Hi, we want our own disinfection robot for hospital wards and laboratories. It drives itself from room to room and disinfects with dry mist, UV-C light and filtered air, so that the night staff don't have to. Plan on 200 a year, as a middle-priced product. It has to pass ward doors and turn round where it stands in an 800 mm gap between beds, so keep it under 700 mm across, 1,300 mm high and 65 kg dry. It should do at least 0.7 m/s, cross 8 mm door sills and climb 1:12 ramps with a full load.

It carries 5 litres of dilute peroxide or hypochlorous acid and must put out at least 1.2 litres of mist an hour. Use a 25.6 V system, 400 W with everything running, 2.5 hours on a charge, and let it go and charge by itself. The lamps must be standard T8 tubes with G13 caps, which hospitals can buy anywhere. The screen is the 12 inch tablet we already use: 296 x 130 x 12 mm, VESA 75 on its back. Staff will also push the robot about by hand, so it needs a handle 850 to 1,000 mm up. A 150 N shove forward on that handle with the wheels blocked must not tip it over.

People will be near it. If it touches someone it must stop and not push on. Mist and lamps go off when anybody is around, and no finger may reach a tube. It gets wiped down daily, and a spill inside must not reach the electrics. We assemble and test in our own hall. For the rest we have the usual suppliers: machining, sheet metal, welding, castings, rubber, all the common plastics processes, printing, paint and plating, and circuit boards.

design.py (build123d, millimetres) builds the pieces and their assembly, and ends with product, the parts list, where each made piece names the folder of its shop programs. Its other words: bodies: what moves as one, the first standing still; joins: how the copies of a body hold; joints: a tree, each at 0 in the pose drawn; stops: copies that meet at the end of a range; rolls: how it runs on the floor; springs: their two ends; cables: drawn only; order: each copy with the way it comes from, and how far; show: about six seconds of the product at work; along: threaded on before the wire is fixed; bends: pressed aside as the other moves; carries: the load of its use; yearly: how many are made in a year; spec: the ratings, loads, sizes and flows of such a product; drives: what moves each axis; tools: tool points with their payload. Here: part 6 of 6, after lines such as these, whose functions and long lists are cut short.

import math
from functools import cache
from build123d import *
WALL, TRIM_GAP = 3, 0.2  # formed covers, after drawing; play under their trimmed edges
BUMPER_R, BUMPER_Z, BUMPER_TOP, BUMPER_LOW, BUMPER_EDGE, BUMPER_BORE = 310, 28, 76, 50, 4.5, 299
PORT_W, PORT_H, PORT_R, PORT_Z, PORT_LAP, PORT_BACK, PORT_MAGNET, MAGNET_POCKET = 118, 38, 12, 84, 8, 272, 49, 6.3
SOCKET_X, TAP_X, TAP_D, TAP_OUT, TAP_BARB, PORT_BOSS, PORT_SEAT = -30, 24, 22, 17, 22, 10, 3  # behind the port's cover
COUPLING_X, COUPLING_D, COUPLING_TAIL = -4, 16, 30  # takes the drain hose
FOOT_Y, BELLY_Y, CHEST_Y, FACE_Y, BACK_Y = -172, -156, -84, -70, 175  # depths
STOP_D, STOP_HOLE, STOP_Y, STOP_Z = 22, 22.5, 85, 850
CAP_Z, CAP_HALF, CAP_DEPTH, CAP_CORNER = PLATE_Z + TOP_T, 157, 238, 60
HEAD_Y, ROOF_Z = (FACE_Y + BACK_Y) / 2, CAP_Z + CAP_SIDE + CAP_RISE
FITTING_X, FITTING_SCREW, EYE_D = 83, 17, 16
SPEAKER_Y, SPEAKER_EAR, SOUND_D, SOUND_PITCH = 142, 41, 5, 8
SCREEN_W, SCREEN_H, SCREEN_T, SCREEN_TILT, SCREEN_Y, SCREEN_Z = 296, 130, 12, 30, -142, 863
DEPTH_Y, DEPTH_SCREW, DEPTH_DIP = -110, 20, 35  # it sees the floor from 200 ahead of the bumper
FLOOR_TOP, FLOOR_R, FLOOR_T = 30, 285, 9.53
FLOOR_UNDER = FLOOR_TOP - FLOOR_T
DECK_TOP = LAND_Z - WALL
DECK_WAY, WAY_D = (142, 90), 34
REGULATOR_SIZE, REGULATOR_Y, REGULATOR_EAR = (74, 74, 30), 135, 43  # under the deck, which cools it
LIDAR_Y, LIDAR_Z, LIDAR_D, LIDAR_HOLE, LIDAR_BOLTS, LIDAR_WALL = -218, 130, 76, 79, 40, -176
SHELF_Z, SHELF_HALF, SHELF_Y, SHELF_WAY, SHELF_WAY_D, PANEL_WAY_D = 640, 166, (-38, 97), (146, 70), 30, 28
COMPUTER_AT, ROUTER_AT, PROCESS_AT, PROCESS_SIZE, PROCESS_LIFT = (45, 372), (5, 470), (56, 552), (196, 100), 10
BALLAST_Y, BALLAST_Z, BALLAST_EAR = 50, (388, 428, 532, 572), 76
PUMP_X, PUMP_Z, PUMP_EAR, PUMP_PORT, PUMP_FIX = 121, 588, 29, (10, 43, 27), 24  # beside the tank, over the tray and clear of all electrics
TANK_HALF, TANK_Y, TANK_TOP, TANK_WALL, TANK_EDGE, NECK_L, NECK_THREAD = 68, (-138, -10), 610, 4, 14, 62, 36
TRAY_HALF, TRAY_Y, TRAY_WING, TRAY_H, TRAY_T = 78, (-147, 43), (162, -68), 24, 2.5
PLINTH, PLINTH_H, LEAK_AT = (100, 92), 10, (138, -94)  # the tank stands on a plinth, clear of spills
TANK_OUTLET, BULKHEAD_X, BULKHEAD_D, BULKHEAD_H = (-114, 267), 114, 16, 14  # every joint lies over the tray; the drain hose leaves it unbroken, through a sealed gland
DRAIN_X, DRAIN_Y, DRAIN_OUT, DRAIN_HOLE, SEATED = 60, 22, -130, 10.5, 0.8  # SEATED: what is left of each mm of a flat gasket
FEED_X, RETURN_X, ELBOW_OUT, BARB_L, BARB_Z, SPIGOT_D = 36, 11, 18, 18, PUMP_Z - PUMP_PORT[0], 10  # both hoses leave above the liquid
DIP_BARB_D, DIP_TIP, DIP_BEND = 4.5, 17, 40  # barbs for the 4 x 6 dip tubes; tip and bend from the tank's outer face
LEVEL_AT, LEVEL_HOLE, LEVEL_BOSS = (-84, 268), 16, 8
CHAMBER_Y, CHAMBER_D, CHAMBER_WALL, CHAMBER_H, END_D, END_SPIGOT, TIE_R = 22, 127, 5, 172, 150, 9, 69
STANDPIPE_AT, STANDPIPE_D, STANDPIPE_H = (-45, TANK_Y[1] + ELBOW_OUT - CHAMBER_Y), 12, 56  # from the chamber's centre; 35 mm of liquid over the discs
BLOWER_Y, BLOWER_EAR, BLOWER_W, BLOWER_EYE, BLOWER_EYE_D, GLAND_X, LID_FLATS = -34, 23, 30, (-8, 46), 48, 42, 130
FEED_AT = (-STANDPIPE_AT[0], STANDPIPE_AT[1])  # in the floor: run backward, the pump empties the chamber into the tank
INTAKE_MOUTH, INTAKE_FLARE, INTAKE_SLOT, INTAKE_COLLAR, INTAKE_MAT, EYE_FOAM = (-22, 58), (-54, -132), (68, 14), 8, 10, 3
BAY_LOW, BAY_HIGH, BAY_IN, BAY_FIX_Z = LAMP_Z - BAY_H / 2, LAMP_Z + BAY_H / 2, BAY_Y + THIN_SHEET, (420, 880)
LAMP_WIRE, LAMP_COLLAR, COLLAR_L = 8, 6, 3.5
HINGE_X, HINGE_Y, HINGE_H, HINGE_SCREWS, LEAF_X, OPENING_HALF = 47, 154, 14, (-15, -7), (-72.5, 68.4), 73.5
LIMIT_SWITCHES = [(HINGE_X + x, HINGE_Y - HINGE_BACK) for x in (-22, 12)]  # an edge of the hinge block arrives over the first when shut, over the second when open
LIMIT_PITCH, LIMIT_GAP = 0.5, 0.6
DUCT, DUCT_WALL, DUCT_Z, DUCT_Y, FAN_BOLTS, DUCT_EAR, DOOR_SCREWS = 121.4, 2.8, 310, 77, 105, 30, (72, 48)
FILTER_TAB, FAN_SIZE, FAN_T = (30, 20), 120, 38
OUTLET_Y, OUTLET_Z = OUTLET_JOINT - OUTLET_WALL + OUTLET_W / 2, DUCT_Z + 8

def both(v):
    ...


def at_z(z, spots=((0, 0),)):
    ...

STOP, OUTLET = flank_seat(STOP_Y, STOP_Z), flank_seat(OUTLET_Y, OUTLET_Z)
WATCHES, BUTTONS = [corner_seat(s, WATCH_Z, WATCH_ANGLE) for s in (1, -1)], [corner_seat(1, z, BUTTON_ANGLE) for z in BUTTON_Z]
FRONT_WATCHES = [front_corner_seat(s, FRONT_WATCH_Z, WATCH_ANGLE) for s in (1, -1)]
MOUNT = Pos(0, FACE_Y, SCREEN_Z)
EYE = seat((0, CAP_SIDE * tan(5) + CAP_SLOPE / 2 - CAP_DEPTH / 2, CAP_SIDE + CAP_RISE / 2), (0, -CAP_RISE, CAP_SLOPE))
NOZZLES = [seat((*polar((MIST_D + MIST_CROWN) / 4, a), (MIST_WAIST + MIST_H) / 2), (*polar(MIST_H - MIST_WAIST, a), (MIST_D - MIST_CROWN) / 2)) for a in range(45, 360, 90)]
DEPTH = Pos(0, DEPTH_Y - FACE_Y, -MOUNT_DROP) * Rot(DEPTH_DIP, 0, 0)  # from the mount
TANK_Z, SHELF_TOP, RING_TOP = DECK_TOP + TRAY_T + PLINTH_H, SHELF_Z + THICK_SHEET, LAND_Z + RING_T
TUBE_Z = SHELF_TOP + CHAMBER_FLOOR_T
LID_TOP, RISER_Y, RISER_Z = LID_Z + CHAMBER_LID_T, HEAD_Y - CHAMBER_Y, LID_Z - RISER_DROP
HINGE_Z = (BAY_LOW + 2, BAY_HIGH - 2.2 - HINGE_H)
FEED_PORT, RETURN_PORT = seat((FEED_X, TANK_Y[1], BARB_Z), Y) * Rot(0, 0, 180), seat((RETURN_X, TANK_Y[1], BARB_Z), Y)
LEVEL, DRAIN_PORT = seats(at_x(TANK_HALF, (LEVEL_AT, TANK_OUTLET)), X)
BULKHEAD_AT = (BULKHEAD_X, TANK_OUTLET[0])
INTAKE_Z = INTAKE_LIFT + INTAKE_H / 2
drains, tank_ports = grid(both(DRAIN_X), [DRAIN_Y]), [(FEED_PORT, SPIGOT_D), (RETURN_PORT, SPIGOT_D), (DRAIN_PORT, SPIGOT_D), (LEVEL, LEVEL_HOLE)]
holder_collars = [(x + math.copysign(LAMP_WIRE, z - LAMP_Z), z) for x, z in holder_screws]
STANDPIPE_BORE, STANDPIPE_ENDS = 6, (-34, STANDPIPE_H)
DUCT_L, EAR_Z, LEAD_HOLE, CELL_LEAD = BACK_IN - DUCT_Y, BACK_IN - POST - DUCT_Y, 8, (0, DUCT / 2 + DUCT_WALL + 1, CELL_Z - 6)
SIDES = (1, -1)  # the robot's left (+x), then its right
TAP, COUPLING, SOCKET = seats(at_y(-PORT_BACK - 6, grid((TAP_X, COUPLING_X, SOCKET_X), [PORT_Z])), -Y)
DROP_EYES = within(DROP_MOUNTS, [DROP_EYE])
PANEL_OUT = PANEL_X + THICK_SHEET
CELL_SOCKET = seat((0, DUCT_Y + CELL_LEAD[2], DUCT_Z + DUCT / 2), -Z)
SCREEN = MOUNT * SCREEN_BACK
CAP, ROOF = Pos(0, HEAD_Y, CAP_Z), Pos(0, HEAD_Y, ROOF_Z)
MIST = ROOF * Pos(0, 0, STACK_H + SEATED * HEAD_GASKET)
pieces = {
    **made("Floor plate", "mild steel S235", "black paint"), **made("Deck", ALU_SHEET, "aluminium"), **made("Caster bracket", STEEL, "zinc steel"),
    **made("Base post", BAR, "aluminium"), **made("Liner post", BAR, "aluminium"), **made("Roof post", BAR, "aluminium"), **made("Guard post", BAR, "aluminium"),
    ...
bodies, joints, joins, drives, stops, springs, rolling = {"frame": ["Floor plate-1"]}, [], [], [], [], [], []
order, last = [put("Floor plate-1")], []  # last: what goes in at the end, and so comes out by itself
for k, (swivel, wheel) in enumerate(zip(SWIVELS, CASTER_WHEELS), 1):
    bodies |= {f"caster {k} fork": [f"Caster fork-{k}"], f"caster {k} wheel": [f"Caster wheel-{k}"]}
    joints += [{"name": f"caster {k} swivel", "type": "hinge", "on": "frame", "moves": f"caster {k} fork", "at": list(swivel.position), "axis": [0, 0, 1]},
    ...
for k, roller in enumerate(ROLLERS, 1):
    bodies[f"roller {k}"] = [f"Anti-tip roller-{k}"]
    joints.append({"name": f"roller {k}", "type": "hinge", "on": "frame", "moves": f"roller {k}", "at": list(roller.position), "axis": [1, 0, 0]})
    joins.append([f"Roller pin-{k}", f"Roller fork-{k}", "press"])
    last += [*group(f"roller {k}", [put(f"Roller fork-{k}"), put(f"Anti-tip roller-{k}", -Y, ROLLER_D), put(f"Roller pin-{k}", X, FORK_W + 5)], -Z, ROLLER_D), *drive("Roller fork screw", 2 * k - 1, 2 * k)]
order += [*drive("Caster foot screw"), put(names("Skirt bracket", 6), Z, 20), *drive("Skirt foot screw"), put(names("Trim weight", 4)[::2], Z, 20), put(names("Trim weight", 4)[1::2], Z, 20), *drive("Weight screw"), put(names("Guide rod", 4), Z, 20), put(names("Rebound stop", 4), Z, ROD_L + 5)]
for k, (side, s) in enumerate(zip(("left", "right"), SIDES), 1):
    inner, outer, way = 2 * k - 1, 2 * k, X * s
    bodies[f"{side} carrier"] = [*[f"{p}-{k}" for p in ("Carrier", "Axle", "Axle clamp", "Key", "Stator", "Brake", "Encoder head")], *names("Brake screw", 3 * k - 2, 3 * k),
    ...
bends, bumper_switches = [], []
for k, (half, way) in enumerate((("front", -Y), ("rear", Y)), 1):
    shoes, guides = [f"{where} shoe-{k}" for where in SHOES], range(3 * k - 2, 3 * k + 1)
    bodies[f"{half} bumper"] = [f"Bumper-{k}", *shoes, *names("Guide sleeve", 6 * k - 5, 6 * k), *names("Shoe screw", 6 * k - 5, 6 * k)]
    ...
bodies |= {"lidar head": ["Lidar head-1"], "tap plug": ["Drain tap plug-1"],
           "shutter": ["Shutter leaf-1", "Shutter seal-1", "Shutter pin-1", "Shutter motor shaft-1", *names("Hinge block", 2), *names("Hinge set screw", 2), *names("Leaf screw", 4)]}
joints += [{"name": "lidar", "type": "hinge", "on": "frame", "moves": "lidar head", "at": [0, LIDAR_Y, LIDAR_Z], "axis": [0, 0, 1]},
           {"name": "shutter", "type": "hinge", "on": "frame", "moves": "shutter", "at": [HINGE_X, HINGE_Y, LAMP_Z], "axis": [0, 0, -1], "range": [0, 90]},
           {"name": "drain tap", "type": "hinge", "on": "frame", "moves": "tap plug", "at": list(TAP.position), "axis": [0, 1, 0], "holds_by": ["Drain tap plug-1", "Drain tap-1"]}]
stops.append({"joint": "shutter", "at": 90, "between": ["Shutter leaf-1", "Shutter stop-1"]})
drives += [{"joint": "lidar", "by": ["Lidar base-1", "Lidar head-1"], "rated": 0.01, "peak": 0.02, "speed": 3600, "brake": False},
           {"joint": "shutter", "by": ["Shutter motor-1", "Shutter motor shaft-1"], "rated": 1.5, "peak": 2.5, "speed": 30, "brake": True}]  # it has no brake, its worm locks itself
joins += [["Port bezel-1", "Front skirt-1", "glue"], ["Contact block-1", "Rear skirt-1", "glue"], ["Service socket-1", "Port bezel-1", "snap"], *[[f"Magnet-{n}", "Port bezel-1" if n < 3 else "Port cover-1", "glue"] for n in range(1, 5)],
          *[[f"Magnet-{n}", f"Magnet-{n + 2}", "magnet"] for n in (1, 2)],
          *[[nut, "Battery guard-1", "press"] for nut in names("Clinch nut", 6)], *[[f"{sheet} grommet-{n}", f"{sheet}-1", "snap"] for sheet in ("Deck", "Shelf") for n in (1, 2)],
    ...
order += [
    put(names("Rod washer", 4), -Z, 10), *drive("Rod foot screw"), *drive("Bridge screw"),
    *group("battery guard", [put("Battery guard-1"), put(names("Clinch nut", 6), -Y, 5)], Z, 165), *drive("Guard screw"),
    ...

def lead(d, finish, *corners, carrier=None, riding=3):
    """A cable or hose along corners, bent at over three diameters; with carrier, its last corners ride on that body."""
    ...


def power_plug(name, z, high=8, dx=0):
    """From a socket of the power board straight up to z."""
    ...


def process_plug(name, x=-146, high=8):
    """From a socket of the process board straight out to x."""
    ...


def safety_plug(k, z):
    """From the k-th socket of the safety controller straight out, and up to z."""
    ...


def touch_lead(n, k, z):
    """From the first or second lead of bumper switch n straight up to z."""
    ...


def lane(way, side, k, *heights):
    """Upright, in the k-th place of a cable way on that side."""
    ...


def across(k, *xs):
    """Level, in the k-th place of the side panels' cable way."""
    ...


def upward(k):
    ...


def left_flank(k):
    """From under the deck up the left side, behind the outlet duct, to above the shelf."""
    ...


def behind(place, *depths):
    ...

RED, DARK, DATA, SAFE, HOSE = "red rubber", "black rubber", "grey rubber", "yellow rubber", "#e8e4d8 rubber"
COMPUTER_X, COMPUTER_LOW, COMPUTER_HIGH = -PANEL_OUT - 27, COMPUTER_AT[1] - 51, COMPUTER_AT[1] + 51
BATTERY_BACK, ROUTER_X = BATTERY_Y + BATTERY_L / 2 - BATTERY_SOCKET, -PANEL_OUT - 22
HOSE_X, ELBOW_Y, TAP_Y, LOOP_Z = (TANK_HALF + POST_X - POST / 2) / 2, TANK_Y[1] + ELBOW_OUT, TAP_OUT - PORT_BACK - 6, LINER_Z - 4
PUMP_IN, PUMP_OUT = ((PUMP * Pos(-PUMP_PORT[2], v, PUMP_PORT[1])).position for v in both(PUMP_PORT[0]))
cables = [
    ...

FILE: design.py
    lead(2.5, SAFE, *safety_plug(10, 142), (-254, 100, 142), *touch_lead(2, 0, 142)[::-1]),
    lead(2.5, SAFE, *touch_lead(2, 1, LOOP_Z), (-180, -180, LOOP_Z), (-44, -240, LOOP_Z), (-44, -240, 67), (-10, -244, 67), *touch_lead(1, 0, 67)[::-1]),
    lead(2.5, SAFE, *touch_lead(1, 1, 70), (-6, -244, 70), (44, -222, 70), (44, -222, LOOP_Z), (180, -180, LOOP_Z), *touch_lead(3, 1, LOOP_Z)[::-1]),
    *[lead(2.5, SAFE, *behind(eye, 18, 28), *at_z(206, way), *safety_plug(k, 206)[::-1])
      for k, (eye, way) in enumerate(zip(DROP_EYES, ([(90, 200)], [], [(-130, -170), (-180, -60), (-180, 110)], [(90, -175), (-100, -175), (-186, -60), (-186, 110)])), 4)],
    lead(3, SAFE, *safety_plug(8, 190), *lane(DECK_WAY, -1, 8, 190, 265), (COMPUTER_X, 82, 295), (COMPUTER_X, 82, COMPUTER_LOW)),
    lead(4, SAFE, *safety_plug(2, 198), (110, 190, 198), *left_flank(0), (134, STOP_Y, 790), (134, STOP_Y, STOP_Z - 10)),
    lead(4, SAFE, *safety_plug(3, 193), (104, 184, 193), *left_flank(3), (112, 112, 780), *behind(BUTTONS[0], 42, 22)),
    lead(4, DARK, *power_plug("release", 128), (70, 222, 152), (140, 150, 176), *left_flank(2), (118, 104, 780), (108, 116, 890), *behind(BUTTONS[1], 42, 22)),
    lead(4, DATA, (0, LIDAR_Y, LIDAR_Z), (0, LIDAR_Y, 112), (-52, LIDAR_Y, 112), (-94, -142, 112), (-94, -142, 200), (-128, -60, 200), *lane(DECK_WAY, -1, 7, 200, 265), (COMPUTER_X, 20, 295), (COMPUTER_X, 20, COMPUTER_LOW)),
    lead(4, DATA, *behind(SOCKET, 20, 50), (-40, -190, 106), (-66, -170, 118), (-82, -132, 118), (-82, -132, 192), (-120, -60, 192), *lane(DECK_WAY, -1, 6, 192, 265), (COMPUTER_X, 40, 295), (COMPUTER_X, 40, COMPUTER_LOW)),
    lead(4, DATA, (-50, 160, 45), (-74, 160, 45), (-90, 136, 110), *lane(DECK_WAY, -1, 9, 150, 265), (COMPUTER_X, 62, 295), (COMPUTER_X, 62, COMPUTER_LOW)),
    lead(4, DARK, *power_plug("12 V", 166, 11), (-122, 150, 166), *lane(DECK_WAY, -1, 2, 176, 260), (-162, 96, 320), (-162, 96, 440), (-156, 24, ROUTER_AT[1]), (ROUTER_X, 24, ROUTER_AT[1])),
    lead(3, DARK, (ROUTER_X, 32, ROUTER_AT[1] + 12), (-158, 32, ROUTER_AT[1] + 12), (-158, 74, 575), *upward(9), (-114, 14, 790), (-62, -56, SCREEN_Z - 4), (4, -56, SCREEN_Z - 4), (4, -100, SCREEN_Z - 4), (SCREEN * Pos(4, -12)).position),
    lead(5, DARK, *power_plug("computer", 172, 11), (-118, 140, 172), *lane(DECK_WAY, -1, 1, 180, 265), (COMPUTER_X, 100, 295), (COMPUTER_X, 100, COMPUTER_LOW)),
    lead(6, RED, *power_plug("disinfection", 130, 10), (-66, 160, 166), (-66, 160, 202), (-REGULATOR_SIZE[0] / 2, 160, 202)),
    lead(6, RED, (-REGULATOR_SIZE[0] / 2, 140, 198), (-104, 140, 198), *lane(DECK_WAY, -1, 0, 198, 255), (-154, 112, 305), *process_plug("supply", -154, 10)[::-1]),
    lead(5, DATA, *power_plug("link", 160), (-130, 146, 160), *lane(DECK_WAY, -1, 4, 170, 255), (-156, 80, 305), (-156, 70, 430), *process_plug("link", -156)[::-1]),
    lead(4, DATA, (-PANEL_OUT - 12, 5, COMPUTER_HIGH), (-PANEL_OUT - 12, 5, ROUTER_AT[1] - 24)),
    lead(4, DATA, (COMPUTER_X, -20, COMPUTER_HIGH), (COMPUTER_X, -20, 440), (-140, -24, 490), *process_plug("usb", -142)[::-1]),
    lead(5, DATA, (COMPUTER_X, 54, COMPUTER_HIGH), (COMPUTER_X, 54, 446), (-164, 56, 490), (-164, 58, 575), *upward(6), (-118, 20, 790), (-62, -50, SCREEN_Z + 4), (4, -50, SCREEN_Z + 4), (4, -100, SCREEN_Z + 4), (SCREEN * Pos(4, 12)).position),
    lead(3, DATA, (COMPUTER_X, 64, COMPUTER_HIGH), (COMPUTER_X, 64, 446), (-164, 64, 490), (-164, 66, 575), *upward(5), (-124, 26, 790), (-62, -50, SCREEN_Z - 4), (-3, -50, SCREEN_Z - 4), (0, DEPTH_Y, SCREEN_Z - 4), *behind(MOUNT * DEPTH, -22, 0)),
    lead(3, DATA, (COMPUTER_X, 92, COMPUTER_HIGH), (COMPUTER_X, 92, 446), (-164, 84, 490), (-164, 80, 575), *upward(4), (-124, 66, 790), (-FITTING_X, HEAD_Y, 920), (-FITTING_X, HEAD_Y, ROOF_Z)),
    *[lead(1.5, finish, (-26 + d, SPEAKER_Y - 16, CAP_Z + 10), (-26 + d, 118 - d, CAP_Z + 10), (-94 + d, 118 - d, CAP_Z + 10), (-94 + d, 118 - d, 950), (-94 + d, -24, 950), (-62 + d, -56, 900),
           (d - 4, -56, SCREEN_Z + 4), (d - 4, -100, SCREEN_Z + 4), (SCREEN * Pos(d - 10, 12)).position) for d, finish in zip(both(0.8), (RED, DARK))],
    lead(4.5, DARK, *process_plug("atomiser", high=11), *upward(0), (-110, 93, 730), (96, 93, 730), (96, CHAMBER_Y, LID_TOP + 53), (GLAND_X, CHAMBER_Y, LID_TOP + 53), (GLAND_X, CHAMBER_Y, 715), (30, CHAMBER_Y, 692), (30, CHAMBER_Y, TUBE_Z + 24)),
    lead(3, DARK, *process_plug("blower"), *upward(1), (-108, 50, 780), (-90, CHAMBER_Y + BLOWER_Y, LID_TOP + BLOWER_EYE[1]), (BLOWER_EYE[0] - 38, CHAMBER_Y + BLOWER_Y, LID_TOP + BLOWER_EYE[1])),
    lead(3, DARK, *process_plug("shutter"), *upward(2), (-124, 84, 790), (-60, 84, 936), (-52, HINGE_Y, 936), (-52, HINGE_Y, BAY_HIGH + 15), (HINGE_X - 64, HINGE_Y, BAY_HIGH + 15)),
    lead(2.5, DATA, *process_plug("person", -134), (-134, 50, 604), *upward(7), (-120, 34, 790), (-88, -10, 920), (-88, -10, 985), (-46, -14, 996), *behind(CAP * EYE, 30, 14)),
    lead(2.5, SAFE, *process_plug("rear right"), *upward(3), *behind(WATCHES[1], 42, 22)),
    lead(2.5, SAFE, *process_plug("rear left", -140), *across(4, -140, 156), *lane(SHELF_WAY, 1, 8, 600, 680), *behind(WATCHES[0], 42, 22)),
    *[lead(2.5, SAFE, *behind(rear * Pos(0, 5), 22, 34), (s * 150, 104, 785), (s * 150, 0, 780), *behind(front, 42, 22)) for rear, front, s in zip(WATCHES, FRONT_WATCHES, SIDES)],
    lead(3, DATA, *process_plug("air", -137), (-137, 50, 600), *upward(8), (-112, 60, 790), (-100, -4, 870), (-64, -52, 908), (64, -52, 908), (FITTING_X + 6, 0, 925), (FITTING_X, HEAD_Y, 940), (FITTING_X, HEAD_Y, ROOF_Z)),
    lead(4, DARK, *process_plug("lamps", high=11), *across(0, -146, 146), (146, 100, BALLAST_Z[2]), (PANEL_OUT + 22, 100, BALLAST_Z[2])),
    *[lead(4, DARK, (PANEL_OUT + 11, 100, low + 16), (PANEL_OUT + 11, 100, high - 16)) for low, high in zip(BALLAST_Z, BALLAST_Z[1:])],
    lead(3, DARK, *process_plug("pump"), *across(2, -146, 128), (PUMP_X, -40, 496), (PUMP_X, -80, 530), (PUMP_X, -80, PUMP_Z - 15)),
    lead(2.5, DATA, *process_plug("leak"), *across(3, -146, 116), (116, -40, 480), (LEAK_AT[0], -80, 440), (*LEAK_AT, 300), (*LEAK_AT, DECK_TOP + TRAY_T + 12)),
    lead(3, DARK, *process_plug("fan"), *across(5, -146, -40), (-40, DUCT_Y - 10, DUCT_Z + FAN_SIZE / 2)),
    lead(3, DARK, *process_plug("plasma"), *across(1, -146, -8), (0, DUCT_Y + CELL_LEAD[2], 410), *behind(CELL_SOCKET, 12)),
    lead(3, DATA, *process_plug("level"), *across(3.5, -146, 112), (112, -40, 470), (112, LEVEL_AT[0], 420), *behind(LEVEL, TANK_HALF - 112, -LEVEL_BOSS - 10)),

    *[lead(2.5, DATA, *process_plug("limits"), *across(k, -146, x), (x, 86, DUCT_Z + 67), (x, y, DUCT_Z + 67), (x, y, HINGE_Z[0] - LIMIT_GAP - 18)) for k, (x, y) in zip((6, 7), LIMIT_SWITCHES)],
    *[lead(2.5, "white rubber", (PANEL_OUT + 22, 56, high), (136 + 3 * k, 56, high), *across(4.5 + k / 2, 136 + 3 * k, x), (x, 76, z), (x, BAY_IN - COLLAR_L, z)) for k, ((x, z), high) in enumerate(zip(holder_collars[::2], BALLAST_Z))],
    *[lead(2.5, "white rubber", (PANEL_OUT + 22, 20 + 4 * k, high), (140, 20 + 4 * k, high), (140, 30 + 4 * k, 596), *lane(SHELF_WAY, 1, 4 + k, 622, 680), (104, 84, 840), (x + 24, 89.5, z), (x, 89.5, z), (x, BAY_IN - COLLAR_L, z))
      for k, ((x, z), high) in enumerate(zip(holder_collars[1::2], BALLAST_Z))],
    # Hoses: the tray's drains; dip tube, tank to pump and pump to mist chamber; overflow back to the tank; dip tube, tank to tap, and tap to coupling, from where the tank siphons empty.
    # Each is pushed on a barb, outside the tank with a stainless ear clamp, and ends here at the barb's tip
    *[lead(6, HOSE, (x, y, DECK_TOP + TRAY_T + SEATED - 16), (x, y, 189), (x, DRAIN_OUT, 189), (x, DRAIN_OUT, FLOOR_UNDER)) for x, y in drains],
    lead(6, HOSE, *behind(FEED_PORT, DIP_TIP, DIP_BEND), (FEED_X, TANK_Y[1] - DIP_BEND, TANK_Z + TANK_WALL + 3)),
    lead(6, HOSE, (FEED_X + BARB_L, ELBOW_Y, BARB_Z), (HOSE_X, ELBOW_Y, BARB_Z), (HOSE_X, PUMP_IN.Y, BARB_Z), PUMP_IN),
    lead(6, HOSE, PUMP_OUT, (HOSE_X, PUMP_OUT.Y, PUMP_OUT.Z), (HOSE_X, ELBOW_Y, PUMP_OUT.Z), (FEED_AT[0], ELBOW_Y, PUMP_OUT.Z + 14.5), (FEED_AT[0], ELBOW_Y, SHELF_TOP - BARB_L)),
    lead(11, HOSE, (STANDPIPE_AT[0], ELBOW_Y, TUBE_Z + STANDPIPE_ENDS[0]), (STANDPIPE_AT[0], ELBOW_Y, BARB_Z), (RETURN_X - BARB_L, ELBOW_Y, BARB_Z)),
    lead(6, HOSE, *behind(DRAIN_PORT, DIP_TIP, DIP_BEND), (TANK_HALF - DIP_BEND, TANK_OUTLET[0], TANK_Z + TANK_WALL + 2)),
    lead(8, HOSE, *behind(DRAIN_PORT, -BARB_L), (*BULKHEAD_AT, TANK_OUTLET[1]), (*BULKHEAD_AT, 134), (70, -225, 134), (TAP_X, TAP_Y, 134), (TAP_X, TAP_Y, PORT_Z + TAP_BARB)),
    lead(8, HOSE, (TAP_X, TAP_Y, PORT_Z - TAP_BARB), (TAP_X, TAP_Y, FLOOR_TOP + 5), (TAP_X, -200, FLOOR_TOP + 5), (COUPLING_X, -200, PORT_Z), *behind(COUPLING, COUPLING_TAIL)),
]


product = {
    "name": "Indoor disinfection service robot", "yearly": 200, "pieces": pieces, "bodies": bodies, "joins": joins, "joints": joints, "stops": stops, "springs": springs, "bends": bends, "drives": drives, "cables": cables, "order": order,
    "rolls": {"along": [0, -1, 0], "wheels": rolling},
    "tools": [{"on": "Tank-1", "at": [0, sum(TANK_Y) / 2, 385], "payload_kg": 5}],
    "carries": [{"on": ["Tank-1"], "newtons": 50}],
    "show": [{"move": {"roll": 500, "lidar": 1080}, "seconds": 2}, {"move": {"shutter": 90, "lidar": 1800}, "seconds": 1.5}, {"light": True, "seconds": 0.5},
             {"move": {"roll": 900, "lidar": 2880}, "seconds": 2}, {"light": False, "move": {"shutter": 0, "lidar": 3240}, "seconds": 1}],
    "spec": {"size": [2 * BUMPER_R, 2 * BUMPER_R, 1150], "grams": 59200, "volts": 25.6, "watts": 400, "run_hours": 2.5, "loads": [{"on": "Handle-1", "newtons": 150, "way": [0, -1, 0]}],
             "flows": [{"of": "air", "bar": 0.002, "in": [28, BACK_Y + 1.5, DUCT_Z + 4.5], "out": [OUTLET.position.X - WALL / 2, OUTLET_Y, OUTLET_Z], "bore": 3},
                       {"of": "mist", "bar": 0.002, "in": [INTAKE_FLARE[1] + 6, CHAMBER_Y + sum(INTAKE_MOUTH) / 2, CAP_Z + INTAKE_Z], "out": list((MIST * NOZZLES[0] * Pos(0, 0, 4)).position), "bore": 10}]},
}
